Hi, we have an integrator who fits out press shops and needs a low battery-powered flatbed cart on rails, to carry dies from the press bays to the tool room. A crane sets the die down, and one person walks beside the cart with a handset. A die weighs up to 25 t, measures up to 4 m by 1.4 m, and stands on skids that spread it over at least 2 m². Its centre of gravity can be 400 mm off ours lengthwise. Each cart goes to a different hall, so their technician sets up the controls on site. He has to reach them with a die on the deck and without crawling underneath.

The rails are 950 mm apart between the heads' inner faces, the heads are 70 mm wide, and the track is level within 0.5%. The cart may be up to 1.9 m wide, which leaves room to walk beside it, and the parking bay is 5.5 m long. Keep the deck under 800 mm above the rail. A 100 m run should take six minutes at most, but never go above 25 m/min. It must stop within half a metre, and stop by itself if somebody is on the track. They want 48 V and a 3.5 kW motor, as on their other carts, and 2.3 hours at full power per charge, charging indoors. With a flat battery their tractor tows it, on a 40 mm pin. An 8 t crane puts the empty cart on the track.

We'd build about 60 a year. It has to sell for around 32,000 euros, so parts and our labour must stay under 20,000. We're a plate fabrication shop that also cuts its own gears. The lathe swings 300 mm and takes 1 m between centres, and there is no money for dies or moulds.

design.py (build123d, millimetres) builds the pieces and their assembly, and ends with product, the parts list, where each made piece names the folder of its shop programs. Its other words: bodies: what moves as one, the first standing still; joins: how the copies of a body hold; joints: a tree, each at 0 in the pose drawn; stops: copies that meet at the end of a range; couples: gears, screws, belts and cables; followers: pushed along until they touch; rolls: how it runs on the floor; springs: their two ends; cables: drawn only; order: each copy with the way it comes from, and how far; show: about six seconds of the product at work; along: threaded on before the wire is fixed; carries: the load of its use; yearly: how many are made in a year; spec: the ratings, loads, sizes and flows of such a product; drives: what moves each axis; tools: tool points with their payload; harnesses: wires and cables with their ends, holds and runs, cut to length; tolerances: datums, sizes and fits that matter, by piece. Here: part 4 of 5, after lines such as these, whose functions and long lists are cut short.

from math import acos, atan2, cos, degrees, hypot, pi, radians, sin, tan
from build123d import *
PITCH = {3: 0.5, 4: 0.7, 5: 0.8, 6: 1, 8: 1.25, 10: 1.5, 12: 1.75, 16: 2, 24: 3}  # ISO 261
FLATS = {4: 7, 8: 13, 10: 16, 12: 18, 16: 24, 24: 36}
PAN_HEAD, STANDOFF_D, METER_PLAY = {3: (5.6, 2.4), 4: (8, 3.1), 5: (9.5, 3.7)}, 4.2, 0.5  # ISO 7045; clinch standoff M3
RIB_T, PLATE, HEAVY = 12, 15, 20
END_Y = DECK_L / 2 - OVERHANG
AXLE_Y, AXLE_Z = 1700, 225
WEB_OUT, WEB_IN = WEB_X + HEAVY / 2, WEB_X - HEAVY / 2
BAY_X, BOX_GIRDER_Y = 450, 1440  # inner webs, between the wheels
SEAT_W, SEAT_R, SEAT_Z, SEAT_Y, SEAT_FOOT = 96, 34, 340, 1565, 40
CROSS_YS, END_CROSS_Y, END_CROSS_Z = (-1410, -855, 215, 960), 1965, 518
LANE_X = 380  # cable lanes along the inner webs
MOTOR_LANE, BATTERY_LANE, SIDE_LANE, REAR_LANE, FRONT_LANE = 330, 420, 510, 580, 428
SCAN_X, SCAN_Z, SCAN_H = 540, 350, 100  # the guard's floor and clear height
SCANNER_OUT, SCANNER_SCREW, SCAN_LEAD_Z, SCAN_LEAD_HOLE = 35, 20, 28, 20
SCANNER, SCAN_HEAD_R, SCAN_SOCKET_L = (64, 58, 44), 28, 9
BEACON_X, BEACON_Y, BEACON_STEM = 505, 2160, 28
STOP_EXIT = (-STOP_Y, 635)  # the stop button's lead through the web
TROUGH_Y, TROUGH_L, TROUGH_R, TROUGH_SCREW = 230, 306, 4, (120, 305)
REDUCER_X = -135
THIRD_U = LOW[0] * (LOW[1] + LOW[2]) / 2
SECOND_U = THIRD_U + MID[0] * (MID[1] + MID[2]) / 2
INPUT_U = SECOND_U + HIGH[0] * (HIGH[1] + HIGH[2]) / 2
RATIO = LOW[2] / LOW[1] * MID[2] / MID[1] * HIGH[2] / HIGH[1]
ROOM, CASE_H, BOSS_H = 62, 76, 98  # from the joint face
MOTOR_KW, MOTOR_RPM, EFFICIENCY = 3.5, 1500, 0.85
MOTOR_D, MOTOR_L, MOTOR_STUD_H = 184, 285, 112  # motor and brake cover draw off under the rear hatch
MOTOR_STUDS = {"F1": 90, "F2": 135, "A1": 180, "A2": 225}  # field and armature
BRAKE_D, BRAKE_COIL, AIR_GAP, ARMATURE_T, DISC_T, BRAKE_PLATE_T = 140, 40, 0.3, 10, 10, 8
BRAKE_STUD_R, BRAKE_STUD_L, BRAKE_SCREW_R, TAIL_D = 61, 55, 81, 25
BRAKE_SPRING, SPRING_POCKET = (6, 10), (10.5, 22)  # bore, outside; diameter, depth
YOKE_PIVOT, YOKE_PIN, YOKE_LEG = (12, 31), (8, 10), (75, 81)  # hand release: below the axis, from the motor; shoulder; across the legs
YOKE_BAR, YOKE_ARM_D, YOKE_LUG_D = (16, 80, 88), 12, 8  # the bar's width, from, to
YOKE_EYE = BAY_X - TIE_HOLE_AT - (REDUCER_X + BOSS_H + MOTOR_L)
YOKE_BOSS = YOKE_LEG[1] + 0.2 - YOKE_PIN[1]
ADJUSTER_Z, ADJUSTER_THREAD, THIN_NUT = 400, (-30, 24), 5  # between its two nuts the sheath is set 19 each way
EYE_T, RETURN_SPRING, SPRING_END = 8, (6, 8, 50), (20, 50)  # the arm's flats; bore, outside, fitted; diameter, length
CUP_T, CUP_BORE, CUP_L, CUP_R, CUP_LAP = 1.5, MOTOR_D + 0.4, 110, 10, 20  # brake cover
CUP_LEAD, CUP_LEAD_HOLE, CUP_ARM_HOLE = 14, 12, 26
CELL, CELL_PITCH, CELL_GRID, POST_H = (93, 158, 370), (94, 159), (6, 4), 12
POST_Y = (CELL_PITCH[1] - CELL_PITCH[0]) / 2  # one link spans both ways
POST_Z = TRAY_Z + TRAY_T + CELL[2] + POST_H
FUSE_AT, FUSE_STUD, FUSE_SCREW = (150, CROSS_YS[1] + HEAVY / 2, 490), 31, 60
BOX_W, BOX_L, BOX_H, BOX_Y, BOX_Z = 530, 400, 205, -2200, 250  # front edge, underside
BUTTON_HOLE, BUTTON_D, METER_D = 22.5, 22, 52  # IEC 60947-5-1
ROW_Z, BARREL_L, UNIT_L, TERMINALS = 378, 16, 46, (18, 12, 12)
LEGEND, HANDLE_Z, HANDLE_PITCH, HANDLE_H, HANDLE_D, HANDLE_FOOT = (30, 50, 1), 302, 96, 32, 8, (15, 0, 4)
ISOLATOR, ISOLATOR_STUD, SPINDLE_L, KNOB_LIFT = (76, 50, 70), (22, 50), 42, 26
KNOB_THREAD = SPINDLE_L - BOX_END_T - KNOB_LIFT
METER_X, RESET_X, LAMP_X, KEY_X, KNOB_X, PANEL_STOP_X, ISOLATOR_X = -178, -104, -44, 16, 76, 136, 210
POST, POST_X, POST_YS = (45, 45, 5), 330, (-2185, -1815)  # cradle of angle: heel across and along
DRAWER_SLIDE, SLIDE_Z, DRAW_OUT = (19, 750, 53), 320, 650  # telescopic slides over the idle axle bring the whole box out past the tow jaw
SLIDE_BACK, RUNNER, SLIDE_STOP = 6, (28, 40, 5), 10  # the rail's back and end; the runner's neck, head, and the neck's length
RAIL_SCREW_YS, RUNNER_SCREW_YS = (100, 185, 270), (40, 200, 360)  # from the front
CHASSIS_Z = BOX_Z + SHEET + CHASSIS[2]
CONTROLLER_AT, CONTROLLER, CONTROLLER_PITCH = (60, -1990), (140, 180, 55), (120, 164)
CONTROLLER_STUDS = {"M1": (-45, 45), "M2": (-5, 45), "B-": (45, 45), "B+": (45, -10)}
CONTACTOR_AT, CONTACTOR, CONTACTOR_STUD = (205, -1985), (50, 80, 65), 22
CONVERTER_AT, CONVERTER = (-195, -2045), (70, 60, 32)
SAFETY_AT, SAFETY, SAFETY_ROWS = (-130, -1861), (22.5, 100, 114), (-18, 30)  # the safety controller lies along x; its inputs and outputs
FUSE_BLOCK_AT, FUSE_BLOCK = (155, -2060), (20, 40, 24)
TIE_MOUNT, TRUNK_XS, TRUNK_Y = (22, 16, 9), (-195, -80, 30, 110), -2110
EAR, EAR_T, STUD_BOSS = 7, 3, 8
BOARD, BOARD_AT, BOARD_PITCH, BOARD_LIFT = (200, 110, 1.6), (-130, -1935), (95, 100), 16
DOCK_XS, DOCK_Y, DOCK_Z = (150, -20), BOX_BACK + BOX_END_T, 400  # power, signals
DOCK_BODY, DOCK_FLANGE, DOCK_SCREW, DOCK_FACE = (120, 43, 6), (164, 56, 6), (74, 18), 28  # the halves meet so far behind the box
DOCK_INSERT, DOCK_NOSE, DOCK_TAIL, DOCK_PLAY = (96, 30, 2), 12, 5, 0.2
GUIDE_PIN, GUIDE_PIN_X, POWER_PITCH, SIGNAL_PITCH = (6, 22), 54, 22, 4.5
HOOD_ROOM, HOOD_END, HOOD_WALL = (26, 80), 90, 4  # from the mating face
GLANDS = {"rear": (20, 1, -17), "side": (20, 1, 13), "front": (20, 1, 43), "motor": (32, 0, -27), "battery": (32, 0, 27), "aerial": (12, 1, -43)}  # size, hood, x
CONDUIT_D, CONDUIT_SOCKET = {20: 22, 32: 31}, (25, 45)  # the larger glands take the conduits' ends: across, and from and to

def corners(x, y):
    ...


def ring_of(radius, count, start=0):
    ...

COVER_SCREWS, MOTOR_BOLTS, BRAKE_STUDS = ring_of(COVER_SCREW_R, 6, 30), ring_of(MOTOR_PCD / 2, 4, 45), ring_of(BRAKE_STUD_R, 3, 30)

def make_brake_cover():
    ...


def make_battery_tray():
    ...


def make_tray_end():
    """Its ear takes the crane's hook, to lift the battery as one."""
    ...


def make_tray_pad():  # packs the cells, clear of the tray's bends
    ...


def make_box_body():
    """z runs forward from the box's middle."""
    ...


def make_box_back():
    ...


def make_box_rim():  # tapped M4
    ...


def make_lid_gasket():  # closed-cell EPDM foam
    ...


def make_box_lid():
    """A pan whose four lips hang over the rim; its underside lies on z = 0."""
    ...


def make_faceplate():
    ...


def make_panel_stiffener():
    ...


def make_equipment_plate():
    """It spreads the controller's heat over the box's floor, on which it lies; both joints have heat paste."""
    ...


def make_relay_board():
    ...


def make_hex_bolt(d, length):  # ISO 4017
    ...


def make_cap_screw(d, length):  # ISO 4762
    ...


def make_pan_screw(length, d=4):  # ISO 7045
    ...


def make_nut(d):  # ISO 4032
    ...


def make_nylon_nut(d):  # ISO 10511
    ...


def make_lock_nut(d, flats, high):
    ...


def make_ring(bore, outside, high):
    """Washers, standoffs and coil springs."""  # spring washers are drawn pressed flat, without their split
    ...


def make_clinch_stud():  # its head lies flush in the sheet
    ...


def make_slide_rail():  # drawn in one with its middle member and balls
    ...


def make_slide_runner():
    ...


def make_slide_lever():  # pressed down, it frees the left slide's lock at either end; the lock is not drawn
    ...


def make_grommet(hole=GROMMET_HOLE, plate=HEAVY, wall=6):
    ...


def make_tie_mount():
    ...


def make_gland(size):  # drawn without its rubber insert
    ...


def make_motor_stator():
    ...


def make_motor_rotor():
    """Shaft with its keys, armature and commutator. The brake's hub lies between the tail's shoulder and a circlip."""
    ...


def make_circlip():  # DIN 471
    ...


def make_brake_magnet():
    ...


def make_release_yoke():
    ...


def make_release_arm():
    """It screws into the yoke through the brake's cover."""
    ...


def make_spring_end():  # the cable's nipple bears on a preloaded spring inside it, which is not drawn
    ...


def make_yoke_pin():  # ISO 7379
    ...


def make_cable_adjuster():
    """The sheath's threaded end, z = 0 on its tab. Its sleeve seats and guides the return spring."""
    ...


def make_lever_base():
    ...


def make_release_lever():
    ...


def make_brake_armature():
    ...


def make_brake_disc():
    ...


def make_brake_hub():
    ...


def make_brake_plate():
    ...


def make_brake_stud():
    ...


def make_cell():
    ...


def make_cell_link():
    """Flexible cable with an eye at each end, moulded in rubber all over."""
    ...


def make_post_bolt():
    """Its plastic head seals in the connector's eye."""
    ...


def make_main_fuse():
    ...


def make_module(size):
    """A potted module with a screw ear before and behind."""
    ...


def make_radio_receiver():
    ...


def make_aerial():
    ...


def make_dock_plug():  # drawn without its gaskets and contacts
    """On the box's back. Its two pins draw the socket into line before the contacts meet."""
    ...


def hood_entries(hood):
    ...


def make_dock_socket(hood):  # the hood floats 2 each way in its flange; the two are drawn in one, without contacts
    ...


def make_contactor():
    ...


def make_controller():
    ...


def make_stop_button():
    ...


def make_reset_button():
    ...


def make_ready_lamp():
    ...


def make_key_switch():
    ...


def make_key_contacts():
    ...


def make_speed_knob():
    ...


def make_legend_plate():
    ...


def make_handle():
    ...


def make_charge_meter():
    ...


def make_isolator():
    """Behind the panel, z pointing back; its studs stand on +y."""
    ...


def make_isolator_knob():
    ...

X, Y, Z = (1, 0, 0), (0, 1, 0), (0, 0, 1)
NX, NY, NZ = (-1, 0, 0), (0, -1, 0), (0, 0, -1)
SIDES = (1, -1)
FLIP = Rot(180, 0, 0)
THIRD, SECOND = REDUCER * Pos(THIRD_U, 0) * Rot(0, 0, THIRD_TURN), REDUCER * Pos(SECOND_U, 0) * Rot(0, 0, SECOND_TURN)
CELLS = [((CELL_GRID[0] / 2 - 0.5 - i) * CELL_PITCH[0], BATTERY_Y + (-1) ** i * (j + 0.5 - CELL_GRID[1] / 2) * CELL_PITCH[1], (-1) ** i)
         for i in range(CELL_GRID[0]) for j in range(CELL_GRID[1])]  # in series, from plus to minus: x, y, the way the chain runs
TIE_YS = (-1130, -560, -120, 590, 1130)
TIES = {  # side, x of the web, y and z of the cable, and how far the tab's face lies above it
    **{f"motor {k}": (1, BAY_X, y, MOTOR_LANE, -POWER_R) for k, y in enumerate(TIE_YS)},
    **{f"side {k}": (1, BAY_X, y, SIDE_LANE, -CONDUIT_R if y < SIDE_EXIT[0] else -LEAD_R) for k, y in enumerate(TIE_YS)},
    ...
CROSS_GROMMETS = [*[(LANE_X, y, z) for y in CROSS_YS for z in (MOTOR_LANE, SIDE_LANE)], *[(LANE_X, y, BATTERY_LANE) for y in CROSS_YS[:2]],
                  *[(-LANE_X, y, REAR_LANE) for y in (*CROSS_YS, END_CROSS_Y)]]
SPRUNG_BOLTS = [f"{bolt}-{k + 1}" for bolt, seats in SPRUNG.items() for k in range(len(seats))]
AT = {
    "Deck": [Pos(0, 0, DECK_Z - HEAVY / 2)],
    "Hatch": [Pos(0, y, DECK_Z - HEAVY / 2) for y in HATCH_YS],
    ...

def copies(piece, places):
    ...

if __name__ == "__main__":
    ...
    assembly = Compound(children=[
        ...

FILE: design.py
        *copies(make_motor_stator(), AT["Motor stator"]),  # Motor stator
        *copies(make_motor_rotor(), AT["Motor rotor"]),  # Motor rotor
        *copies(make_hex_bolt(12, 35), AT["Motor bolt"]),  # Motor bolt
        *copies(make_brake_magnet(), AT["Brake magnet"]),  # Brake magnet
        *copies(make_cap_screw(6, 16), AT["Brake screw"]),  # Brake screw
        *copies(make_brake_armature(), AT["Brake armature"]),  # Brake armature
        *copies(make_brake_disc(), AT["Brake disc"]),  # Brake disc
        *copies(make_brake_hub(), AT["Brake hub"]),  # Brake hub
        *copies(make_circlip(), AT["Circlip"]),  # Circlip
        *copies(make_ring(*BRAKE_SPRING, SPRING_POCKET[1] + AIR_GAP), AT["Brake spring"]),  # Brake spring
        *copies(make_brake_plate(), AT["Brake plate"]),  # Brake plate
        *copies(make_brake_stud(), AT["Brake stud"]),  # Brake stud
        *copies(make_nut(8), AT["Brake nut"]),  # Brake nut
        *copies(make_nylon_nut(8), AT["Adjusting nut"]),  # Adjusting nut
        *copies(make_grommet(CUP_LEAD_HOLE, CUP_T + 0.5, 2.5), AT["Brake grommet"]),  # Brake grommet
        *copies(make_brake_cover(), AT["Brake cover"]),  # Brake cover
        *copies(make_pan_screw(8), AT["Brake cover screw"]),  # Brake cover screw
        *copies(make_release_yoke(), AT["Release yoke"]),  # Release yoke
        *copies(make_release_arm(), AT["Release arm"]),  # Release arm
        *copies(make_yoke_pin(), AT["Yoke pin"]),  # Yoke pin
        *copies(make_cable_adjuster(), AT["Cable adjuster"]),  # Cable adjuster
        *copies(make_lock_nut(10, FLATS[10], THIN_NUT), AT["Adjuster nut"]),  # Adjuster nut
        *copies(make_ring(*RETURN_SPRING), AT["Return spring"]),  # Return spring
        *copies(make_spring_end(), AT["Spring end"]),  # Spring end
        *copies(make_lever_base(), AT["Lever base"]),  # Lever base
        *copies(make_release_lever(), AT["Release lever"]),  # Release lever
        *copies(make_cap_screw(6, 12), AT["Lever screw"]),  # Lever screw
        *copies(make_battery_tray(), AT["Battery tray"]),  # Battery tray
        *copies(make_tray_end(), AT["Tray end"]),  # Tray end
        *copies(make_tray_pad(), AT["Tray pad"]),  # Tray pad
        *copies(make_hex_bolt(12, 20), AT["Tray bolt"]),  # Tray bolt
        *copies(make_cell(), AT["Cell"]),  # Cell
        *copies(make_cell_link(), AT["Cell link"]),  # Cell link
        *copies(make_post_bolt(), AT["Post bolt"]),  # Post bolt
        *copies(make_main_fuse(), AT["Main fuse"]),  # Main fuse
        *copies(make_cap_screw(6, 35), AT["Fuse screw"]),  # Fuse screw
        *copies(make_box_body(), AT["Box body"]),  # Box body
        *copies(make_box_back(), AT["Box back"]),  # Box back
        *copies(make_box_rim(), AT["Box rim"]),  # Box rim
        *copies(make_lid_gasket(), AT["Lid gasket"]),  # Lid gasket
        *copies(make_box_lid(), AT["Box lid"]),  # Box lid
        *copies(make_pan_screw(12), AT["Lid screw"]),  # Lid screw
        *copies(make_faceplate(), AT["Faceplate"]),  # Faceplate
        *copies(make_panel_stiffener(), AT["Panel stiffener"]),  # Panel stiffener
        *copies(make_slide_rail(), AT["Slide rail"]),  # Slide rail
        *copies(make_slide_runner(), AT["Slide runner"]),  # Slide runner
        *copies(make_slide_lever(), AT["Slide lever"]),  # Slide lever
        *copies(make_pan_screw(8, 5), AT["Runner screw"]),  # Runner screw
        *copies(make_pan_screw(12, 5), AT["Rail screw"]),  # Rail screw
        *copies(make_clinch_stud(), AT["Plate stud"]),  # Plate stud
        *copies(make_equipment_plate(), AT["Equipment plate"]),  # Equipment plate
        *copies(make_nylon_nut(4), AT["Plate nut"]),  # Plate nut
        *copies(make_pan_screw(10), AT["Module screw"]),  # Module screw
        *copies(make_controller(), AT["Controller"]),  # Controller
        *copies(make_contactor(), AT["Contactor"]),  # Contactor
        *copies(make_module(CONVERTER), AT["Converter"]),  # Converter
        *copies(make_radio_receiver(), AT["Radio receiver"]),  # Radio receiver
        *copies(make_module(SAFETY), AT["Safety controller"]),  # Safety controller
        *copies(make_aerial(), AT["Aerial"]),  # Aerial
        *copies(make_lock_nut(20, 26, 6), AT["Aerial nut"]),  # Aerial nut
        *copies(make_module(FUSE_BLOCK), AT["Control fuse"]),  # Control fuse
        *copies(make_tie_mount(), AT["Tie mount"]),  # Tie mount
        *copies(make_ring(3, STANDOFF_D, BOARD_LIFT), AT["Board standoff"]),  # Board standoff
        *copies(make_relay_board(), AT["Relay board"]),  # Relay board
        *copies(make_cap_screw(3, 8), AT["Board screw"]),  # Board screw
        *copies(make_dock_plug(), AT["Power plug"]),  # Power plug
        *copies(make_dock_plug(), AT["Signal plug"]),  # Signal plug
        *copies(make_pan_screw(8), AT["Plug screw"]),  # Plug screw
        *copies(make_dock_socket(0), AT["Power socket"]),  # Power socket
        *copies(make_dock_socket(1), AT["Signal socket"]),  # Signal socket
        *copies(make_pan_screw(10), AT["Hood screw"]),  # Hood screw
        *copies(make_gland(20), AT["Small gland"]),  # Small gland
        *copies(make_gland(32), AT["Large gland"]),  # Large gland
        *copies(make_gland(12), AT["Aerial gland"]),  # Aerial gland
        *copies(make_charge_meter(), AT["Charge meter"]),  # Charge meter
        *copies(make_ring(METER_D, 62, 8), AT["Meter nut"]),  # Meter nut
        *copies(make_legend_plate(), AT["Legend plate"]),  # Legend plate
        *copies(make_reset_button(), AT["Reset button"]),  # Reset button
        *copies(make_ready_lamp(), AT["Ready lamp"]),  # Ready lamp
        *copies(make_key_switch(), AT["Key switch"]),  # Key switch
        *copies(make_key_contacts(), AT["Key contacts"]),  # Key contacts
        *copies(make_speed_knob(), AT["Speed knob"]),  # Speed knob
        *copies(make_stop_button(), AT["Stop button"]),  # Stop button
        *copies(make_isolator(), AT["Isolator"]),  # Isolator
        *copies(make_isolator_knob(), AT["Isolator knob"]),  # Isolator knob
        *copies(make_lock_nut(BUTTON_D, 27, 8), AT["Panel nut"]),  # Panel nut
        *copies(make_handle(), AT["Handle"]),  # Handle
        *copies(make_pan_screw(8), AT["Handle screw"]),  # Handle screw
    ])


# ================================================================ the product
def names(piece, *numbers):
    """Some copies of a piece, or all."""
    return [f"{piece}-{k}" for k in numbers or range(1, len(AT[piece]) + 1)]


def made(material, finish, *pieces):
    return {name: {"folder": name.lower().replace(" ", "_"), "material": material, "finish": finish} for name in pieces}


def standard(size, *pieces, finish="zinc steel"):
    return {name: {"bought": size, "finish": finish} for name in pieces}


def bought(what, finish, grams, *threads, material="mild steel S235"):  # a unit of several materials has its chief one
    return {"bought": what, "finish": finish, "material": material, "grams": grams, "threads": list(threads)}


def thread(male, d, start, end, pitch=None):
    """start and end are points, or heights on the z axis."""
    start, end = ((0, 0, p) if isinstance(p, (int, float)) else p for p in (start, end))
    return {"male": male, "d": d, "pitch": pitch or PITCH[d], "from": start, "to": end}


def bearing(piece, what, grams):
    return {f"{piece} {ring}": bought(what, "steel", round(grams * part), material="bearing steel 100Cr6") for ring, part in (("inner", 0.7), ("outer", 0.3))}


def dock(name, hood, contacts):
    screws = [thread(False, 4, (x, y, 0), (x, y, DOCK_FLANGE[2])) for x, y in corners(*DOCK_SCREW)]
    entries = [thread(False, size, (x, 0, HOOD_END), (x, 0, HOOD_ROOM[1]), 1.5) for size, x in hood_entries(hood)]
    return {f"{name} plug": bought(f"docking plug 24 B in its bulkhead housing, {contacts}", GREY, 380, *screws, material="aluminium A380"),
            f"{name} socket": bought(f"finger-safe docking socket 24 B in its floating hood, {contacts}", GREY, 560, *screws, *entries, material="aluminium A380")}


def panel_unit(what, finish, grams):
    return bought(what, finish, grams, thread(True, BUTTON_D, 0, TERMINALS[2] - UNIT_L, 1), material="PA6")


WHITE, BLACK, BLUE, GREY, RED = "#f0f1ee paint", "#232427 paint", "#2f6fb0 paint", "#a8a69c paint", "#e02418 plastic"
# The field is wound, and dead once the line contactor has dropped: a towed cart generates only the few volts of its remanence.
# Tow at 25 m/min at most (1890 rpm), and never past 2500 rpm; the armature is banded for 5500 rpm, which is 4.4 km/h.
MOTOR_NAME = "separately excited DC traction motor 48 V 3.5 kW 1500 rpm 86 A, flange FF215"
BRAKE_NAME = "spring-applied disc brake 30 N m, coil 24 V 40 W, with hand release and release switch"
LEVER_NAME = "control lever for a push-pull cable, with a detent lock at both ends"
SCANNER_NAME = "laser obstacle scanner 24 V 4 W with two self-tested outputs (OSSD)"
SLIDE_NAME = "pair of telescopic ball slides 53x19x750, travel 650, 100 kg, locking in and out"
KEY_NAME = "key selector switch 22 mm, off / pendant / radio, 60 V 10 A, with its contact block"

PIECES = {
    **made("structural steel S355", WHITE, "Deck", "Hatch", "Top flange", "Bottom flange", "Right web", "Left web", "Inner web", "Diaphragm", "Cross web",
           "Cross flange", "End cross web", "End cross flange", "Seat stiffener", "Seat gusset", "Rib", "Lifting rib", "Skirt", "Front plate", "Rear plate",
           "End flange", "Torque lug", "Bearing seat", "Seat pad", "Upright pad", "Seat block", "Ledge rib", "Battery bearer", "Jaw back", "Jaw plate", "Jaw rib"),
    **made("mild steel S235", WHITE, "Stringer", "Middle stringer", "End stringer", "Cradle pad", "Cradle post", "Cradle bar", "Cradle rail", "Tie tab",
           "Charge bracket", "Dock spacer", "Dock bar", "Vent duct", "Slide bearer"),
    **made("mild steel S235", "#57524a paint", "Rope guard"),
    **made("mild steel S235", BLACK, "Stop well", "Stop bezel", "Battery tray", "Tray end", "Scanner guard"),
    **made("steel DC01", "#26359a paint", "Pendant trough", "Trough end"),
    **made("steel DC01", GREY, "Box body", "Box back", "Box lid", "Faceplate"),
    **made("mild steel S235", GREY, "Panel stiffener", "Box rim"),
    **made("foam", "black rubber", "Lid gasket"),
    **made("steel DC01", BLUE, "Brake cover"),
    **made("aluminium 5052-H32", "aluminium", "Equipment plate"),
    **made("stainless steel 304", "stainless steel", "Nameplate", "Seat shim"),
    **made("alloy steel 42CrMo4", BLACK, "Idle axle", "Drive axle"),  # the drive axle's ground body is touched up once the reducer is on
    **made("alloy steel 42CrMo4", "#641a18 paint", "Wheel"),  # tread and flange are left bare
    **made("cast steel", BLACK, "Bearing box"),
    **made("steel C45", BLACK, "Outer cover", "Inner cover"),
    **made("steel C45", "blackened steel", "Bearing spacer", "Axle end plate", "Set collar"),
    **made("mild steel S235", "steel", "Locating ring"),
    **made("card", "card", "Cover gasket", "Case gasket"),  # oil-proof gasket paper
    **made("rubber EPDM", "black rubber", "Tray pad"),
    **made("cast iron", BLUE, "Motor case half", "Arm case half"),
    **made("structural steel S355", BLUE, "Torque arm"),
    **made("case-hardening steel 16MnCr5", "steel", "Output gear", "Third shaft", "Second gear", "Second shaft", "First gear", "Input shaft"),
    **made("FR4", "green plastic", "Relay board"),

    **standard("ISO10642 M10x35", "Hatch screw", finish=WHITE),
    **standard("ISO4026 M12x12", "Hatch plug", finish=WHITE),
    **standard("ISO4026 M10x20", "Collar screw"),
    **standard("ISO7045 M3x8", "Bezel screw"),
    **standard("ISO7045 M4x8", "Nameplate screw", "Brake cover screw", "Handle screw", "Plug screw"),
    **standard("ISO7045 M4x10", "Scanner screw", "Module screw", "Hood screw"),
    **standard("ISO7045 M4x12", "Lid screw"),
    **standard("ISO7045 M5x8", "Runner screw"),
    **standard("ISO7045 M5x12", "Rail screw"),
    **standard("ISO4762 M3x8", "Board screw"),
    **standard("ISO4762 M6x12", "Guard screw", "Trough screw", "Lever screw"),
    **standard("ISO4762 M6x16", "Brake screw"),
    **standard("ISO4762 M6x35", "Fuse screw", "Socket screw"),
    **standard("ISO4762 M8x80", "Case screw"),
    **standard("ISO4762 M10x25", "Cover screw", finish="blackened steel"),
    **standard("ISO4017 M12x20", "Tray bolt"),
    **standard("ISO4017 M12x30", "Axle end bolt"),
    **standard("ISO4017 M12x35", "Arm bolt", "Motor bolt"),  # class 10.9; all other bolts are 8.8
    **standard("ISO4017 M16x35", "Jaw bolt", finish="blackened steel"),
    **standard("ISO4017 M24x100", "Seat bolt", finish="blackened steel"),
    **standard("ISO7089 M24", "Foot washer", finish="blackened steel"),  # 300 HV, to bridge the coarse hole
    **standard("ISO4017 M24x110", "Bush bolt"),
    **standard("ISO7040 M24", "Seat nut", "Bush nut", finish=WHITE),
    **standard("ISO7089 M24", "Seat washer", "Bush washer", finish=WHITE),
    **standard("ISO4032 M8", "Brake nut"),
    **standard("ISO4035 M10", "Adjuster nut"),
    **standard("ISO7040 M8", "Adjusting nut"),
    **standard("ROD M8x55", "Brake stud"),
    **standard("ISO2338 8x24", "Dowel", finish="steel"),
    **standard("STUD M4x16", "Plate stud"),
    **standard("ISO10511 M4", "Plate nut"),
    **standard("STANDOFF M3x16", "Board standoff"),

    **bearing("Axle bearing", "spherical roller bearing 22218 E/C3, 90x160x40", 3400),
    **bearing("Output bearing", "ball bearing 61830, 150x190x20", 1200),
    **bearing("Third bearing", "cylindrical roller bearing NJ 208 E, 40x80x18", 390),  # opposed; C 62 kN, C0 53 kN against 21.4 at the current limit
    **bearing("Second bearing", "cylindrical roller bearing NJ 205 E, 25x52x15", 140),  # opposed; C 32.5 kN, C0 27 kN against 9.3
    **bearing("Socket bearing", "ball bearing 6009, 45x75x16", 240),
    **bearing("Pinion bearing", "ball bearing 6204, 20x47x14", 110),
    "Axle seal": bought("shaft seal DIN 3760 A 110x130x12", "black rubber", 70, material="rubber NBR"),
    "Output seal": bought("shaft seal DIN 3760 A 150x170x12", "black rubber", 100, material="rubber NBR"),
    "Input seal": bought("shaft seal DIN 3760 A 45x62x8", "black rubber", 20, material="rubber NBR"),
    "Lock washer": bought("lock washer DIN 127 B 12", "zinc steel", 4),
    "Jaw washer": bought("lock washer DIN 127 B 16", "blackened steel", 9),
    "Circlip": {**bought("circlip DIN 471 25x1.2", "blackened steel", 2, material="spring steel"), "flexible": True},
    "Diamond pin": bought("diamond locating pin 8x28, hardened and ground, shank 8 p6, head 7.96", "steel", 9, material="tool steel O1"),
    "Axle key": bought("parallel key DIN 6885 A 28x16x90", "steel", 295, material="steel C45"),
    "Output key": bought("parallel key DIN 6885 A 32x18x140", "steel", 600, material="steel C45"),
    "Third key": bought("parallel key DIN 6885 A 12x8x32", "steel", 22, material="steel C45"),
    "Second key": bought("parallel key DIN 6885 A 8x7x22", "steel", 9, material="steel C45"),
    "Grease nipple": bought("grease nipple DIN 71412 A M10x1", "zinc steel", 8, thread(True, 10, 0, -6, 1)),
    "Oil plug": bought("taper plug DIN 906 M16x1.5", "zinc steel", 15, thread(True, 16, 0, -12, 1.5)),
    "Breather": bought("breather plug M16x1.5", "brass", 50, thread(True, 16, 0, -12, 1.5), material="brass C360"),
    "Sight glass": bought("oil sight glass M16x1.5 with its seal", "brass", 20, thread(True, 16, 0, -9, 1.5), material="brass C360"),
    "Buffer": bought("polyurethane crane buffer 80x100 with M16 stud", RED, 490, thread(True, 16, 0, -HEAVY), material="TPU"),
    "Rubber bush": bought("rubber-metal bush 24x60x40", "black rubber", 330),
    "Grommet": bought("rubber grommet 34 in 46 for 20 mm plate", "black rubber", 28, material="rubber EPDM"),
    "Inner grommet": bought("rubber grommet 34 in 46 for 12 mm plate", "black rubber", 21, material="rubber EPDM"),
    "Brake grommet": bought("rubber grommet 7 in 12 for 2 mm sheet", "black rubber", 1, material="rubber EPDM"),
    "Tie mount": bought("screw mount for cable ties", "white plastic", 2, material="PA6"),
    "Small gland": bought("cable gland M20x1.5 with multi-hole insert and socket for conduit 16", "black plastic", 12, thread(True, 20, 0, -10, 1.5), material="PA6"),
    "Large gland": bought("cable gland M32x1.5 with multi-hole insert and socket for conduit 23", "black plastic", 30, thread(True, 32, 0, -10, 1.5), material="PA6"),
    **{nut: bought("lock nut M20x1.5", "black plastic", 3, thread(False, 20, 0, 6, 1.5), material="PA6") for nut in ("Beacon nut", "Aerial nut")},
    "Aerial gland": bought("cable gland M12x1.5", "black plastic", 5, thread(True, 12, 0, -10, 1.5), material="PA6"),
    **dock("Power", 0, "4 contacts 100 A and 2 of 16 A"),
    **dock("Signal", 1, "41 contacts 10 A and one coaxial"),
    "Slide rail": bought(SLIDE_NAME, "zinc steel", 1500, *[thread(False, 5, (DRAWER_SLIDE[0], y, 0), (DRAWER_SLIDE[0] - SLIDE_BACK, y, 0)) for y in RAIL_SCREW_YS]),
    "Slide runner": bought(SLIDE_NAME, "zinc steel", 670, *[thread(False, 5, (0, y, 0), (8, y, 0)) for y in RUNNER_SCREW_YS]),
    "Slide lever": bought(SLIDE_NAME, "#1840c8 plastic", 8, material="PA6"),

    "Motor stator": bought(MOTOR_NAME, BLUE, 29000, *[thread(False, 6, (x, y, MOTOR_L), (x, y, MOTOR_L - 14)) for x, y in ring_of(BRAKE_SCREW_R, 3, 90)],
                           *[thread(False, 4, (*a, MOTOR_L - CUP_LAP / 2), (*b, MOTOR_L - CUP_LAP / 2))
                             for a, b in zip(ring_of(MOTOR_D / 2, 3, 60), ring_of(MOTOR_D / 2 - 9, 3, 60))]),
    "Motor rotor": bought(MOTOR_NAME, "copper", 16000),
    "Brake magnet": bought(BRAKE_NAME, "zinc steel", 3900, *[thread(False, 8, (x, y, BRAKE_COIL), (x, y, BRAKE_COIL - 18)) for x, y in BRAKE_STUDS],
                           *[thread(False, 6, (s * YOKE_BOSS, *YOKE_PIVOT), (s * (YOKE_BOSS - 13), *YOKE_PIVOT)) for s in SIDES]),
    "Brake spring": bought("compression spring 2x10, 26 free, 170 N as fitted", "steel", 5, material="spring steel"),
    "Release yoke": bought(BRAKE_NAME, "zinc steel", 300, thread(False, 10, *YOKE_BAR[:0:-1])),
    "Release arm": bought(BRAKE_NAME, "zinc steel", 60, thread(True, 10, *YOKE_BAR[:0:-1]), thread(False, 6, *[(0, s * EYE_T / 2, YOKE_EYE) for s in SIDES])),
    "Yoke pin": bought("shoulder screw ISO 7379 8x10, M6", "blackened steel", 11, thread(True, 6, 0, -11)),
    "Cable adjuster": bought("threaded end M10 of a push-pull cable, with guide sleeve", "zinc steel", 60, thread(True, 10, *ADJUSTER_THREAD)),
    "Return spring": bought("compression spring 1x8, 65 free, 22 N as fitted", "steel", 3, material="spring steel"),
    "Spring end": bought("overtravel end for a control cable, M6 stud, preload 250 N, 370 N at travel 10", "zinc steel", 45, thread(True, 6, 0, -EYE_T)),
    "Lever base": bought(LEVER_NAME, "zinc steel", 370),
    "Release lever": bought(LEVER_NAME, RED, 190),
    "Brake armature": bought(BRAKE_NAME, "zinc steel", 1000),
    "Brake disc": bought(BRAKE_NAME, "dark grey plastic", 250),
    "Brake hub": bought(BRAKE_NAME, "steel", 190),
    "Brake plate": bought(BRAKE_NAME, "zinc steel", 880),

    "Cell": bought("maintenance-free lead-acid traction cell 2 V 250 Ah, valve-regulated", "#3a3c40 plastic", 16000,
                   *[thread(False, 10, (0, s * POST_Y, CELL[2] + POST_H), (0, s * POST_Y, CELL[2] + POST_H - 20)) for s in SIDES], material="PP"),
    "Cell link": bought("insulated flexible cell connector 35 mm2, M10 eyes", "black plastic", 70, material="copper"),
    "Post bolt": bought("battery pole bolt M10x20 with insulated head and thread lock", "black plastic", 22, thread(True, 10, 0, -20), material="stainless steel 304"),
    "Main fuse": bought("ignition-protected main fuse ANL 100 A 80 V in its holder", "black plastic", 190, material="PA6"),
    "Control fuse": bought("control fuse 5 A 58 V in its holder", "black plastic", 25, material="PA6"),
    "Controller": bought("reversing PWM motor controller 48 V 275 A with field bridge, enable input, brake output and low-voltage cut-off", "black plastic",
                         1900, material="aluminium 6063-T6"),
    "Contactor": bought("line contactor 48 V 200 A with mirror contact, coil 24 V 12 W", "dark grey plastic", 650, material="PA6"),
    "Converter": bought("DC converter 48 V to 24 V 5 A 120 W, short-circuit proof", "aluminium", 280, material="aluminium 6063-T6"),
    "Safety controller": bought("configurable safety controller 24 V 2.5 W: eleven inputs with cross-fault detection, three force-guided paths of 6 A, "
                                "three monitored outputs", "yellow plastic", 190, material="PA6"),
    # Its handset stays with the operator
    "Radio receiver": bought("radio remote receiver 24 V 2 W with two stop contacts and interlocked forward and reverse", "yellow plastic", 260, material="ABS"),
    "Aerial": bought("puck aerial 433 MHz for metal faces, with an SMA socket in its M20x1.5 stud", "black plastic", 70, thread(True, 20, 0, -BEACON_STEM, 1.5),
                     material="ABS"),
    "Charge meter": bought("battery charge meter 48 V, 52 mm", "black plastic", 90, thread(True, METER_D, 0, -UNIT_L, 1.5), material="ABS"),
    "Meter nut": bought("ring nut M52x1.5", "black plastic", 8, thread(False, METER_D, 0, 8, 1.5), material="PA6"),
    "Stop button": panel_unit("emergency stop button 22 mm, 40 mm mushroom, two positive-opening contacts", RED, 45),
    "Reset button": panel_unit("push button 22 mm", "#9c1420 plastic", 20),
    "Ready lamp": panel_unit("pilot lamp 22 mm, LED 24 V 0.5 W", "#19c85a plastic", 20),
    "Key switch": panel_unit(KEY_NAME, "black plastic", 60),
    "Key contacts": bought(KEY_NAME, "dark grey plastic", 35, material="PA6"),
    "Speed knob": panel_unit("potentiometer 22 mm, 5 kOhm", "black plastic", 30),
    "Panel nut": bought("lock nut M22x1", "black plastic", 2, thread(False, BUTTON_D, 0, 8, 1), material="PA6"),
    "Legend plate": bought("legend plate 30x50 for 22 mm panel units", "#2c2470 plastic", 1, material="ABS"),
    "Handle": bought("bow handle 96 mm, M4", "chrome", 55, *[thread(False, 4, (s * HANDLE_PITCH / 2, 0, 0), (s * HANDLE_PITCH / 2, 0, 10)) for s in SIDES],
                     material="stainless steel 304"),
    "Isolator": bought("battery isolator switch 48 V 250 A", "black plastic", 480, thread(True, BUTTON_D, 0, -BARREL_L, 1),
                       thread(True, 12, -BARREL_L, -SPINDLE_L), material="PA6"),
    "Isolator knob": bought("mushroom knob 58 mm, M12", RED, 50, thread(False, 12, 0, KNOB_THREAD), material="PA6"),

    "Scanner base": bought(SCANNER_NAME, "#1c64d8 paint", 170, *[thread(False, 4, (s * SCANNER_SCREW, 0, 0), (s * SCANNER_SCREW, 0, 9)) for s in SIDES],
                           material="aluminium A380"),
    "Scanner head": bought(SCANNER_NAME, "black plastic", 80, material="PC"),
    "Beacon": bought("warning beacon with sounder 24 V 5 W", RED, 260, thread(True, 20, BEACON_STEM, 0, 1.5), material="PC"),
    "Pendant": bought("pendant with interlocked forward and reverse buttons and a two-pole stop button", "black plastic", 380, material="ABS"),
    "Charge socket": bought("charging socket 48 V 160 A with a pilot contact that the plug opens", "orange plastic", 240, material="PC"),
}

# ---------------------------------------------------------------- joins
WEBS, END_PLATES = ["Right web-1", "Left web-1"], ["Front plate-1", "Rear plate-1"]
AXLES = ["Idle axle-1", "Idle axle-1", "Drive axle-1", "Drive axle-1"]
CASE, CASE_PINS = ["Motor case half-1", "Arm case half-1"], ["Dowel-1", "Diamond pin-1"]
BOX_WALLS = ["Box body-1", "Box back-1", "Faceplate-1"]
REDUCER_BEARINGS = [("Output bearing", "Output gear-1", CASE), ("Third bearing", "Third shaft-1", CASE), ("Second bearing", "Second shaft-1", CASE),
                    ("Socket bearing", "Input shaft-1", CASE[:1]), ("Pinion bearing", "Input shaft-1", CASE[1:])]


def joined(how, piece, others, each=1):
    """Joins the copies of a piece to the others in turn, so many to each."""
    copies_of = names(piece) if isinstance(piece, str) else piece
    return [[copy, others[k // each % len(others)], how] for k, copy in enumerate(copies_of)]


def welds(piece, others, each=1):  # MAG fillets; the main seams of each piece are listed, not every edge that it meets
    return joined("weld", piece, others, each)


DECK, LOWER_FLANGES, UPPER_FLANGES = names("Deck"), names("Cross flange")[:4], names("Cross flange")[4:]
JOINS = [
    *welds("Top flange", DECK), *welds(WEBS, names("Top flange")), *welds("Diaphragm", WEBS), *welds("Diaphragm", names("Top flange")),
    *welds("Inner web", names("Top flange")), *welds("Bottom flange", WEBS), *welds("Bottom flange", names("Inner web")),
    *welds(UPPER_FLANGES, DECK), *welds(UPPER_FLANGES, names("Cross web") + names("End cross web")), *welds(LOWER_FLANGES, names("Cross web")),
    *welds("Cross web", ["Inner web-1"]), *welds("Cross web", ["Inner web-2"]),
    *welds("End cross web", WEBS[:1]), *welds("End cross web", WEBS[1:]), *welds("End cross flange", names("End cross web")),
    *welds("Stringer", DECK), *welds("Middle stringer", DECK), *welds("End stringer", DECK), *welds("End stringer", END_PLATES, 2),
    *welds(END_PLATES, DECK), *welds(END_PLATES, WEBS[:1]), *welds(END_PLATES, WEBS[1:]), *welds("End flange", END_PLATES, 2),
    *welds("Bearing seat", WEBS), *welds("Bearing seat", END_PLATES, 2), *welds("Bearing seat", names("Bottom flange")),
    *welds("Seat stiffener", names("Bearing seat")), *welds("Seat stiffener", WEBS), *welds("Seat gusset", names("Bearing seat")),
    *welds("Seat gusset", names("Bottom flange")), *welds("Seat pad", names("Bearing seat")), *welds("Upright pad", names("Bearing seat")),
    *welds("Seat block", names("Bearing seat")), *welds("Seat block", names("Bottom flange")),
    *welds("Ledge rib", WEBS), *welds("Ledge rib", names("Top flange")), *welds("Vent duct", WEBS), *welds("Vent duct", names("Inner web")),
    *welds("Rib", WEBS), *welds("Rib", names("Bearing seat")), *welds("Lifting rib", WEBS), *welds("Lifting rib", names("Top flange")),
    *welds("Skirt", DECK), *welds("Lifting rib", names("Skirt")), *welds("Stop well", names("Skirt")), *welds("Charge bracket", names("Skirt")),
    *welds("Rope guard", DECK),
    *welds("Cradle pad", DECK), *welds("Cradle post", names("Cradle pad")), *welds("Cradle post", names("Cradle bar"), 2),
    *welds("Cradle post", names("Cradle rail")), *welds("Cradle post", names("Slide bearer")),
    *welds("Tie tab", [{BAY_X: names("Inner web"), POST_X: names("Cradle post", 3, 4)}.get(abs(x), WEBS)[x < 0] for _, x, *_ in TIES.values()]),
    *welds("Battery bearer", ["Inner web-1"]), *welds("Battery bearer", ["Inner web-2"]), *welds("Torque lug", ["Cross web-4"]),
    *welds("Jaw plate", names("Jaw back"), 2), *welds("Jaw rib", names("Jaw plate"), 2), *welds("Jaw rib", names("Jaw back"), 4),
    *welds("Trough end", names("Pendant trough")), *welds("Tray end", names("Battery tray")),
    *welds(BOX_WALLS[1:], BOX_WALLS[:1]), *welds(BOX_WALLS, names("Box rim")),
    *welds("Panel stiffener", names("Faceplate")), *welds("Dock spacer", names("Cradle post", 3, 4)), *welds("Dock spacer", names("Dock bar")),

    *joined("press", "Wheel", AXLES), *joined("press", names("Axle bearing inner", 1, 2, 3, 4), AXLES),
    *joined("press", "Axle seal", names("Inner cover")), *joined("press", "Output seal", CASE), *joined("press", "Input seal", CASE),
    *[[f"{piece} inner-{k + 1}", shaft, "press"] for piece, shaft, halves in REDUCER_BEARINGS for k in range(len(halves))],
    *joined("press", "Second gear", ["Third shaft-1"]), *joined("press", "First gear", ["Second shaft-1"]),
    *joined("press", CASE_PINS, CASE[1:]), *joined("press", "Rubber bush", ["Torque arm-1"]),  # the m6 dowel is drawn at its nominal size
    # Studs and standoffs are clinched: the sheet flows into their undercut
    *joined("press", "Plate stud", ["Box body-1"]), *joined("press", "Board standoff", ["Equipment plate-1"]),
    *joined("glue", "Brake stud", ["Brake magnet-1"]), *joined("glue", "Collar screw", names("Set collar")),  # thread locker
    *joined("glue", names("Seat bolt")[1::2], names("Seat block")),  # thread locker
    *joined("glue", "Tray pad", ["Battery tray-1"]), *joined("glue", "Lid gasket", ["Box lid-1"]), *joined("snap", "Circlip", ["Motor rotor-1"]),
    *joined("rests", "Cell", ["Battery tray-1"]), *joined("rests", "Pendant", ["Pendant trough-1"]),
]


# ---------------------------------------------------------------- order of assembly
def put(what, way=None, travel=60):
    what = names(what) if isinstance(what, str) else what
    return {"put": what, "from": way, "travel": travel} if way else {"put": what}


def lead_in(what, *path):
    """Several straight moves, from its place outward."""
    return {"put": names(what) if isinstance(what, str) else what, "path": path}


def put_each(piece, ways, travel=60, each=1):
    """The copies come from the ways in turn, so many from each."""
    copies_of = names(piece) if isinstance(piece, str) else piece
    return [put([c for k, c in enumerate(copies_of) if k // each % len(ways) == i], way, travel) for i, way in enumerate(ways)]


def group(name, steps, way, travel):
    return [{"group": name, "steps": steps}, put(["@" + name], way, travel)]


def put_in(steps):
    """All copies that these steps fit."""
    return [copy for step in steps for copy in (put_in(step["steps"]) if "group" in step else step["put"]) if not copy.startswith("@")]


def inside_box(what, *way):
    """It goes in by the box's open top, then along this way to its place."""
    return lead_in(what, way, (0, 0, BOX_H))


def rings(piece, k):
    return [f"{piece} inner-{k}", f"{piece} outer-{k}"]


def bearings_on(shaft):
    """Each is pressed on by its inner ring, while the shaft's other end stands on the anvil."""
    return [put(rings(piece, k), X if half == CASE[0] else NX) for piece, on, halves in REDUCER_BEARINGS if on == f"{shaft}-1" for k, half in enumerate(halves, 1)]


def share(piece, k, count):
    return names(piece, *range((k - 1) * count + 1, k * count + 1))


def washers(bolts):
    """The spring washers under these bolts."""
    return [f"Lock washer-{SPRUNG_BOLTS.index(bolt) + 1}" for bolt in bolts]


def bolt_down(bolts, way, travel=60):
    return [put(washers(bolts), way, travel), put(bolts, way, travel)]


def axle_end(k):
    out, back = (X, NX) if k % 2 else (NX, X)
    cover = [put(names("Inner cover", k)), put(names("Axle seal", k), out)]
    inside = [put(rings("Axle bearing", k), out, 100)]
    if k % 2:
        inside = [put(names("Locating ring", k), out, 100), *inside, put(names("Locating ring", k + 1), out)]
    box = [*cover, put(names("Bearing box", k), out), put(share("Cover screw", k, 6), back), *inside, put(names("Grease nipple", k), NY if k < 3 else Y)]
    return [put(names("Axle key", k), NY, 30), put(names("Wheel", k), out, 220), put(names("Bearing spacer", k), out, 110),
            *group(f"bearing box {k}", box, out, 110),
            put(names("Axle end plate", k), out), *bolt_down(share("Axle end bolt", k, 3), out), put(names("Cover gasket", k), out),
            put(names("Outer cover", k), out),
            put(share("Cover screw", k + 4, 6), out)]


def tow_jaw(k, out):
    return group(f"tow jaw {k}", [put(names("Jaw back", k)), put(share("Jaw plate", k, 2), out), put(share("Jaw rib", k, 4), out)], out, 60)


OUTWARD, ENDWISE = (X, NX), (NY, Y)
FRAME_STEPS = [  # welded with the deck lying on its face
    put("Deck"), put("Top flange", NZ), put(UPPER_FLANGES, NZ), put(WEBS, NZ), put("Diaphragm", NZ, 600), put("Inner web", NZ, 600),
    put("Ledge rib", NZ, 600), *put_each("Vent duct", OUTWARD, 400), put(names("Tie tab")[:-2], NZ, 600),
    put(names("Cross web") + names("End cross web"), NZ, 620), put(names("Stringer") + names("Middle stringer") + names("End stringer"), NZ, 620),
    put("Torque lug", NZ, 250), put("Battery bearer", NZ),
    put("Bottom flange", NZ), put(LOWER_FLANGES + names("End cross flange"), NZ, 450), put("Bearing seat", NZ, 300),
    *put_each(names("Rib") + names("Lifting rib"), OUTWARD, 220), *put_each("Seat stiffener", OUTWARD, 220), put("Seat gusset", NZ, 80),
    put("Seat block", NZ, 80), put(names("Seat pad") + names("Upright pad"), NZ, 320),
    put("Cradle pad", NZ, 650), put("Cradle post", NZ, 650), put(names("Tie tab")[-2:], NZ, 250),
    put(names("Slide bearer") + names("Cradle rail"), NZ, 300), put("Cradle bar", NZ, 220), put("Dock spacer", NZ, 420), put("Dock bar", NZ, 420),
    *put_each(END_PLATES, ENDWISE), put("End flange", NZ, 320),
    *group("right skirt", [put(["Skirt-1"]), put(["Stop well-1", "Charge bracket-1"], NX)], X, 120),
    *group("left skirt", [put(["Skirt-2"]), put(["Stop well-2"], X)], NX, 120), put("Rope guard", Z),
]
REDUCER_STEPS = [  # wheels and bearings overlap, so the finished shafts are meshed upright in a nest, and the case slides over their outer rings
    put("Output gear"), *bearings_on("Output gear"),
    *group("third shaft", [put("Third shaft"), put("Third key", tuple(THIRD.x_axis.direction), 30), put("Second gear", X, 70), *bearings_on("Third shaft")], NY, 100),
    *group("second shaft", [put("Second shaft"), put("Second key", tuple(SECOND.x_axis.direction), 30), put("First gear", NX), *bearings_on("Second shaft")], NY, 100),
    *group("input shaft", [put("Input shaft"), *bearings_on("Input shaft")], NY, 100),
    *group("arm case half", [put("Arm case half"), put(CASE_PINS, X)], NX, 130),
    put("Case gasket", X, 120), put("Motor case half", X, 120), put("Case screw", NX, 130), *put_each("Output seal", OUTWARD), put("Input seal", X),
    put(["Breather-1", "Oil plug-1", "Sight glass-1"], X), put(names("Oil plug", 2, 3), NX), put(["Oil plug-4"], tuple(AT["Oil plug"][3].z_axis.direction)),
    *group("torque arm", [put("Torque arm"), put("Rubber bush", NX)], NX, 40), *bolt_down(names("Arm bolt"), NX),
    put(["Motor stator-1", "Motor rotor-1"], X, 80), *bolt_down(names("Motor bolt"), X, 420),
    put("Brake hub", X), put("Circlip", X), put("Brake magnet", X, 100), put("Brake screw", X, 100), put("Brake stud", X, 70), put("Brake spring", X, 70),
    put("Brake armature", X), put("Brake disc", X), put("Brake nut", X), put("Brake plate", X), put("Adjusting nut", X),
    put("Release yoke", Z, 200), *put_each("Yoke pin", ENDWISE, 30), put("Brake cover", X, 120), put("Release arm", X, 30), put("Spring end", NZ, 20),
    put("Brake grommet", NY, 20), *put_each("Brake cover screw", [tuple(at.z_axis.direction) for at in AT["Brake cover screw"]], 20),
]
PLATE_STEPS = [
    put("Equipment plate"), put("Board standoff", NZ), put("Relay board", Z), put("Board screw", Z),
    put(["Controller-1", "Contactor-1", "Converter-1", "Radio receiver-1", "Safety controller-1", "Control fuse-1", *names("Tie mount")], Z), put("Module screw", Z, 130),
]
BOX_STEPS = [
    put("Box body"), put("Box back", Y), *group("faceplate", [put("Faceplate"), put("Panel stiffener", Y)], NY, 60), put("Box rim", Z), put("Plate stud", NZ),
    put(["Slide rail-1", "Slide runner-1"], X), put(["Slide rail-2", "Slide runner-2", "Slide lever-1"], NX),
    *[inside_box(share("Runner screw", k, 3), -s * 40, 0, 0) for k, s in enumerate(SIDES, 1)],
    put(["Power plug-1", "Signal plug-1"], Y), inside_box("Plug screw", 0, -40, 0),
    inside_box("Isolator", 0, 70, 0), put([*names("Legend plate"), "Handle-1", names("Panel nut")[-1]], NY),
    put(["Charge meter-1", "Reset button-1", "Ready lamp-1", "Key switch-1", "Speed knob-1", "Stop button-3", "Isolator knob-1"], NY),
    inside_box([*names("Panel nut")[2:-1], "Meter nut-1", *names("Handle screw")], 0, 70, 0), inside_box("Key contacts", 0, 70, 0),
    *group("equipment plate", PLATE_STEPS, Z, 250), put("Plate nut", Z, 250),
    *group("lid", [put("Box lid"), put("Lid gasket", NZ)], Z, 60), put("Lid screw", Z),
]
END_POSTS = names("Post bolt", 2, 2 * len(CELLS))
BATTERY_STEPS = [
    put("Battery tray"), *put_each("Tray end", (Y, NY)), *put_each("Tray pad", (NX, X)), put("Cell", Z, 480), put("Cell link", Z, 100),
    put([bolt for bolt in names("Post bolt") if bolt not in END_POSTS], Z, 120),
]
ORDER = [
    *FRAME_STEPS,
    put(names("Grommet")[:len(CROSS_GROMMETS)], NY, 40), put(names("Grommet")[len(CROSS_GROMMETS):], X, 40), put("Inner grommet", NX, 40),
    lead_in("Cable adjuster", (0, 0, 160), (-200, 0, 0), (0, 0, 350)), lead_in(["Adjuster nut-1"], (0, 0, 40), (-200, 0, 0), (0, 0, 350)),
    put(["Adjuster nut-2"], NZ, 300), put("Return spring", NZ, 300),
    put(["Lever base-1", "Release lever-1"], NZ, 200), lead_in("Lever screw", (60, 0, 0), (0, 0, -100), (200, 0, 0)),
    {"group": "power hood", "steps": [put("Power socket"), put("Large gland", Y)]}, lead_in(["@power hood"], (0, 50, 0), (0, 0, -420)),
    {"group": "signal hood", "steps": [put("Signal socket"), put(names("Small gland") + names("Aerial gland"), Y)]},
    lead_in(["@signal hood"], (0, 50, 0), (0, 0, -420)), put("Hood screw", NY, 500),
    *put_each("Seat washer", OUTWARD, 120), *put_each("Seat nut", OUTWARD, 120), put("Seat shim", NZ, 320),
    *group("idle wheelset", [put("Idle axle"), *axle_end(1), *axle_end(2)], NZ, 450),
    *group("driven wheelset", [put("Drive axle"), put("Output key", NY, 30), *group("reducer", REDUCER_STEPS, NX, 1050), put("Set collar", NX, 700),
                               put("Collar screw", NY, 30), *axle_end(3), *axle_end(4)], NZ, 450),
    put(names("Foot washer")[::2], NZ, 400), put(names("Seat bolt")[::2], NZ, 400),
    *put_each(names("Foot washer")[1::2], ENDWISE, 110, 2), *put_each(names("Seat bolt")[1::2], ENDWISE, 110, 2),
    *put_each("Bush washer", OUTWARD), put("Bush bolt", X, 120), put("Bush nut", NX),
    *group("control box", BOX_STEPS, NY, 820), *put_each("Rail screw", OUTWARD, 550, 3),
    *put_each("Buffer", ENDWISE, each=2), put("Nameplate", NY), put("Nameplate screw", NY),
    *put_each("Scanner guard", ENDWISE), *put_each("Guard screw", ENDWISE, 100, 2),
    put([*names("Beacon"), "Aerial-1"], NZ),
    *[lead_in(nuts, (0, 0, 20), (0, s * 120, 0), (0, 0, -400)) for nuts, s in ((["Beacon nut-1", "Aerial nut-1"], 1), (["Beacon nut-2"], -1))],
    *put_each(names("Stop button", 1, 2), OUTWARD, 80), *put_each(names("Panel nut", 1, 2), (NX, X), 50),
    *put_each("Stop bezel", OUTWARD), *put_each("Bezel screw", OUTWARD, each=4),
    *group("trough", [put("Pendant trough"), *put_each("Trough end", (Y, NY))], X, 220),
    lead_in("Trough screw", (30, 0, 0), (0, 0, 60), (200, 0, 0)), lead_in("Pendant", (20, 0, 220), (220, 0, 0)), put("Charge socket", NZ), put("Socket screw", NZ),
    lead_in("Main fuse", (0, 200, 0), (0, 0, 300)), lead_in("Fuse screw", (0, 200, 0), (0, 0, 300)),
    *group("battery", BATTERY_STEPS, Z, 620), *bolt_down(names("Tray bolt"), Z, 620), put(END_POSTS, Z, 240),
    put(["Scanner base-1", "Scanner head-1"], NY, 100), put(["Scanner base-2", "Scanner head-2"], Y, 100), put("Scanner screw", NZ),
    *tow_jaw(1, NY), *tow_jaw(2, Y), *put_each("Jaw washer", ENDWISE, 220, 4), *put_each("Jaw bolt", ENDWISE, 220, 4),
    put("Hatch", Z), put("Hatch screw", Z), put("Hatch plug", Z),
]


# ---------------------------------------------------------------- what turns
def wheelset(*ks):
    bolts = [bolt for k in ks for bolt in share("Axle end bolt", k, 3)]
    return [*[c for piece in ("Wheel", "Axle key", "Bearing spacer", "Axle bearing inner", "Axle end plate") for c in names(piece, *ks)], *bolts, *washers(bolts)]


BODIES = {
    "frame": DECK,
    "idle wheelset": ["Idle axle-1", *wheelset(1, 2)],
    "driven wheelset": ["Drive axle-1", *wheelset(3, 4), "Output key-1", "Output gear-1", *names("Output bearing inner", 1, 2), *names("Set collar"),
                        *names("Collar screw")],
    "third shaft": ["Third shaft-1", "Third key-1", "Second gear-1", *names("Third bearing inner", 1, 2)],
    "second shaft": ["Second shaft-1", "Second key-1", "First gear-1", *names("Second bearing inner", 1, 2)],
    "rotor": ["Input shaft-1", "Socket bearing inner-1", "Pinion bearing inner-1", "Motor rotor-1", "Brake hub-1", "Circlip-1", "Brake disc-1"],
    "brake armature": names("Brake armature"),
    "release yoke": ["Release yoke-1", "Release arm-1", "Spring end-1"],
    "release lever": names("Release lever"),
    "drawer": [copy for copy in put_in(BOX_STEPS) if copy not in names("Slide rail")],
}
HINGES = {"idle wheelset": (0, -AXLE_Y), "driven wheelset": (0, AXLE_Y), "third shaft": (REDUCER_X, AXLE_Y - THIRD_U),
          "second shaft": (REDUCER_X, AXLE_Y - SECOND_U), "rotor": (REDUCER_X, AXLE_Y - INPUT_U)}
AXLE_TORQUE = round(MOTOR_KW * 1000 / (MOTOR_RPM * pi / 30) * RATIO * EFFICIENCY)
PAYLOAD_KG = 25000

# ---------------------------------------------------------------- wiring
SOCKET_ROW = 38
SOCKETS = {  # of the relay board: what plugs in, x, y, the nets from pin 1. A0 to A5 and B0 to B5 are the two channels of the stop circuit.
    "J1": ("supply", -82, -SOCKET_ROW, ["24V_IN", "GND"]),
    "J2": ("panel", -20, -SOCKET_ROW, ["A0", "A1", "B0", "B1", "+24V", "RESET", "SAFE", "GND"]),
    "J3": ("radio", 20, -SOCKET_ROW, ["+24V", "GND", "A4", "A5", "B4", "B5", "RADIO", "FWD", "REV", "RUN"]),
    "J4": ("controller", 55, -SOCKET_ROW, ["GO_FWD", "GO_REV", "LIFT", "GND", "SAFE"]),
    "J5": ("contactor", 80, -SOCKET_ROW, ["LINE", "GND", "+24V", "MIRROR"]),
    "J6": ("front", 64, SOCKET_ROW, ["+24V", "FRONT_A", "GND", "FRONT_B", "BEACON", "GND", "A1", "A2", "B1", "B2"]),
    "J7": ("rear", -68, SOCKET_ROW, ["+24V", "REAR_A", "GND", "REAR_B", "BEACON", "GND", "A2", "A3", "B2", "B3"]),
    "J8": ("side", 0, SOCKET_ROW, ["A3", "A4", "B3", "B4", "PENDANT", "FWD", "REV", "RUN", "+24V", "PILOT", "BRAKE", "GND", "PILOT", "PERMIT"]),
    "J9": ("safety inputs", 12, 13, ["PERMIT", "GND", "A0", "A5", "B0", "B5", "REAR_A", "REAR_B", "FWD", "REV", "RUN", "RESET", "MIRROR", "FRONT_A", "FRONT_B"]),
    "J10": ("safety outputs", 28, -10, ["+24V", "LINE", "+24V", "BRAKE_FEED", "+24V", "SAFE", "WARN", "GO_FWD", "GO_REV"]),
    "J11": ("selector", -56, -SOCKET_ROW, ["SAFE", "PENDANT", "RADIO", "A4", "A5", "B4", "B5"]),
}
WIRED, BOX_WIRED = END_POSTS[-1], names("Plate nut")[-1]  # the box is wired on the bench, as far as its plugs
MOTOR_AMPS, FIELD_AMPS, CHARGE_AMPS = 86, 3, 40
AMPS = {"48V": 2.5, "KEY": 2.5, "0V": 2.5, "24V_IN": 3.4, "+24V": 0.2, "LINE": 0.5, "BEACON": 0.2, "BRAKE_FEED": 1.7, "BRAKE": 1.7}  # signals: 0.1
CORE_COLOURS = ("brown", "blue", "black", "white", "grey", "violet", "orange", "red")
SENSOR_COLOURS = ("brown", "white", "blue", "black")  # M12 A, IEC 60947-5-2: 1 plus, 2 output, 3 0 V, 4 output


def end(on, by, at, out, **more):
    return {"on": on, "by": by, "at": at, "out": out, **more}


def plug(ref, **more):
    return {"board": "Relay board-1", "ref": ref, "out": Z, "keyed": "coding pins", "after": BOX_WIRED, **more}


def above(ref, z):
    return BOARD_AT[0] + SOCKETS[ref][1], BOARD_AT[1] + SOCKETS[ref][2], z


def controller_lug(stud, out):
    x, y = CONTROLLER_STUDS[stud]
    return end("Controller-1", "ring M8", (CONTROLLER_AT[0] + x, CONTROLLER_AT[1] + y, CHASSIS_Z + CONTROLLER[2] + STUD_BOSS), out, row=Z, after=BOX_WIRED)


def contactor_lug(side, out):
    return end("Contactor-1", "ring M8", (CONTACTOR_AT[0], CONTACTOR_AT[1] + side * CONTACTOR_STUD, CHASSIS_Z + CONTACTOR[2] + STUD_BOSS), out, row=Z)


def isolator_lug(side):
    return end("Isolator-1", "ring M8", (ISOLATOR_X + side * ISOLATOR_STUD[0], BOX_Y + ISOLATOR_STUD[1], ROW_Z + ISOLATOR[1] / 2 + STUD_BOSS), Y,
               row=Z, after=BOX_WIRED)


def fuse_lug(side, out):
    return end("Main fuse-1", "ring M8", (FUSE_AT[0] + side * FUSE_STUD, FUSE_AT[1] + 20 + STUD_BOSS, FUSE_AT[2]), out, row=Y)


def post_lug(k, out=NY):
    return end(names("Post bolt")[2 * k + 1], "ring M10", (CELLS[k][0], CELLS[k][1] - POST_Y, POST_Z), out, row=Z)


def motor_lug(stud):
    return end("Motor stator-1", "ring M8", (REDUCER_X + BOSS_H + MOTOR_STUDS[stud], AXLE_Y - INPUT_U, AXLE_Z + MOTOR_STUD_H), NY, row=Z)


def fuse_tab(side):
    return end("Control fuse-1", "spade 6.3", (FUSE_BLOCK_AT[0], FUSE_BLOCK_AT[1] + side * 10, CHASSIS_Z + FUSE_BLOCK[2]), Z)


def contactor_tabs(z):
    return end("Contactor-1", "spade 6.3", (CONTACTOR_AT[0], CONTACTOR_AT[1] - CONTACTOR[1] / 2, CHASSIS_Z + z), NY, row=X, pitch=20)


def terminals(piece, k=1):
    """At the back of a panel unit."""
    back = AT[piece][k - 1] * Pos(0, 0, -UNIT_L) * FLIP
    return end(f"{piece}-{k}", "ferrule", tuple(back.position), tuple(back.z_axis.direction), row=tuple(back.x_axis.direction), pitch=4.5)


def ties(prefix):
    """Cable ties on the tabs whose names begin so."""
    return {name: {"tie": copy, "at": (x - side * (BAY_X - LANE_X), y, z), "along": Y}
            for copy, (name, (side, x, y, z, _)) in zip(names("Tie tab"), TIES.items()) if name.startswith(prefix)}


def gland(copy, way):
    size, k, x = GLANDS[way]
    grip = sum(CONDUIT_SOCKET) / 2 if size in CONDUIT_D else 8
    return {"gland": {"by": copy, "at": (DOCK_XS[k] + x, DOCK_Y + DOCK_FACE + HOOD_END + grip, DOCK_Z), "along": Y}}


def contacts(way, half, count, pitch=SIGNAL_PITCH, up=0, by="spring"):
    """A module of the docking connector, in rows of three: in the box on the plug, in the hood on the socket."""
    _, k, x = GLANDS[way]
    y, out = (DOCK_Y - DOCK_TAIL, NY) if half == "plug" else (DOCK_Y + DOCK_FACE + HOOD_ROOM[0], Y)
    x, z, wide = DOCK_XS[k] + 0.9 * x, DOCK_Z + up, min(count, 3)
    pins = {str(n + 1): (x + (n % wide - (wide - 1) / 2) * pitch, y, z + ((count - 1) // wide / 2 - n // wide) * pitch) for n in range(count)}
    return end(f"{('Power', 'Signal')[k]} {half}-1", by, (x, y, z), out, row=X, pins=pins)


def power_contacts(way, half):
    return contacts(way, half, 2, POWER_PITCH, -3, "screw")


def field_contacts(half):
    return contacts("motor", half, 2, 2 * SIGNAL_PITCH, 10)


def lane(side, z, *crossings):
    """Through the grommets of these cross members."""
    return [(side * LANE_X, CROSS_YS[k] + dy, z) for k in crossings for dy in (-40, 40)]


def covered(cover, *via):
    return {"via": list(via), "cover": cover}


def power(net, start, finish, colour, amps=MOTOR_AMPS):
    return [net, f"{start}.1", f"{finish}.1", f"35 mm2 {colour} flex", amps]


def power_pair(*wires):
    """From the docking connector. wires: the net and the far end of the red one, then of the black one."""
    return [[net, f"dock.{k}", f"{far}.1", f"35 mm2 {colour} flex", MOTOR_AMPS] for k, ((net, far), colour) in enumerate(zip(wires, ("red", "black")), 1)]


def field_pair(*far):
    return [[f"F{k}", f"field.{k}", pin, "1.5 mm2 brown flex", FIELD_AMPS] for k, pin in enumerate(far, 1)]


def link(name, net, start, finish, *way):
    return {"name": name, "ends": {"a": start, "b": finish}, "runs": [["a", *way, "b"]], "wires": [power(net, "a", "b", "red")]}


def from_board(ref, pins, to, size="0.5 mm2"):
    """Single wires from these pins of a socket to the pins of a unit in turn."""
    nets = [SOCKETS[ref][3][pin - 1] for pin in pins]
    return [[net, f"{ref}.{pin}", f"{to}.{k}", f"{size} {'white' if net == 'GND' else 'blue'}", max(AMPS.get(n, 0.1) for n in nets)]
            for k, (pin, net) in enumerate(zip(pins, nets), 1)]


def cable(ref, pins, to, mm2, d, colours=CORE_COLOURS):
    """From the docking socket, whose contacts are numbered as the pins of this socket of the board."""
    return {"kind": f"{len(pins)}x{mm2} cable", "d": d, "from": "dock", "to": to,
            "cores": [[net, a.split(".")[1], b.split(".")[1], colour, amps] for (net, a, b, _, amps), colour in zip(from_board(ref, pins, to), colours)]}


def all_pins(ref):
    return range(1, len(SOCKETS[ref][3]) + 1)


def signal_contacts(ref, half):
    return contacts(SOCKETS[ref][0], half, len(all_pins(ref)))


def safety_lead(name, ref, row, length):
    """From a socket of the board to one row of the safety controller's terminals."""
    x, y, z = SAFETY_AT[0] + SAFETY_ROWS[row], SAFETY_AT[1], CHASSIS_Z + SAFETY[2]
    return {"name": name, "after": BOX_WIRED, "ends": {ref: plug(ref), "unit": end("Safety controller-1", "ferrule", (x, y, z), Z, row=X, pitch=3.8)},
            "runs": [covered("ties", ref, length, above(ref, z), (x, y - 25, z + 45), "unit")], "wires": from_board(ref, all_pins(ref), "unit")}


def dock_lead(name, ref, *way):
    """From a socket of the board to its module of the signal plug."""
    wires = [[*wire[:4], AMPS.get(wire[0], wire[4] if wire[0] == "GND" else 0.1)] for wire in from_board(ref, all_pins(ref), "dock")]
    return {"name": name, "after": BOX_WIRED, "ends": {ref: plug(ref), "dock": signal_contacts(ref, "plug")}, "runs": [covered("ties", ref, *way, "dock")], "wires": wires}


def end_loom(name, ref, k, holds, runs, lengths):
    """Scanner, beacon and stop button of one end; the rear's are the front's, turned half round."""
    def at(x, y, z):
        return (x, y, z) if k == 1 else (-x, -y, z)

    last = ("front end", "rear end")[k - 1]
    return {"name": name, "after": WIRED, "holds": holds,
            "ends": {"dock": signal_contacts(ref, "socket"),
                     "scanner": end(f"Scanner base-{k}", "M12 4", at(SCAN_X, SCANNER[1] / 2 + SCAN_SOCKET_L - SCANNER_OUT - END_Y, SCAN_Z + SCAN_LEAD_Z), at(*Y)),
                     "beacon": end(f"Beacon-{k}", "ferrule", at(BEACON_X, -BEACON_Y, SEAT_Z + BEACON_STEM), Z, row=X, pitch=5),
                     "stop": terminals("Stop button", k)},
            "runs": [*runs, [last, lengths[0], at(SCAN_X + 40, -2150, 440), at(SCAN_X + 25, -2135, SCAN_Z + SCAN_LEAD_Z + 15), "scanner"],
                     [last, lengths[1], at(BEACON_X + 5, -BEACON_Y + 5, 420), "beacon"],
                     [last, lengths[2], at(550, -2170, 570), at(545, -2140, 635), at(WEB_IN - 20, *STOP_EXIT), at(WEB_OUT + 20, *STOP_EXIT), "stop"]],
            "cables": [cable(ref, (1, 2, 3, 4), "scanner", 0.5, 5.8, SENSOR_COLOURS), cable(ref, (5, 6), "beacon", 0.75, 5.6),
                       cable(ref, (7, 8, 9, 10), "stop", 0.5, 5.8)]}


IN_HOOD = 101  # of cable, from contact to gland
TRUNK_Z = CHASSIS_Z + TIE_MOUNT[2] + 5.5
BRAKE_PLUG = (LANE_X, TIE_YS[-1] + 70, SIDE_LANE)  # under the rear hatch
COIL = [(WEB_OUT + 25 + 4 * k, TROUGH_Y - 20 + y, 340 + z) for k, (y, z) in enumerate((3 * ring_of(85, 8))[:17])]  # the pendant's lead, coiled in the trough
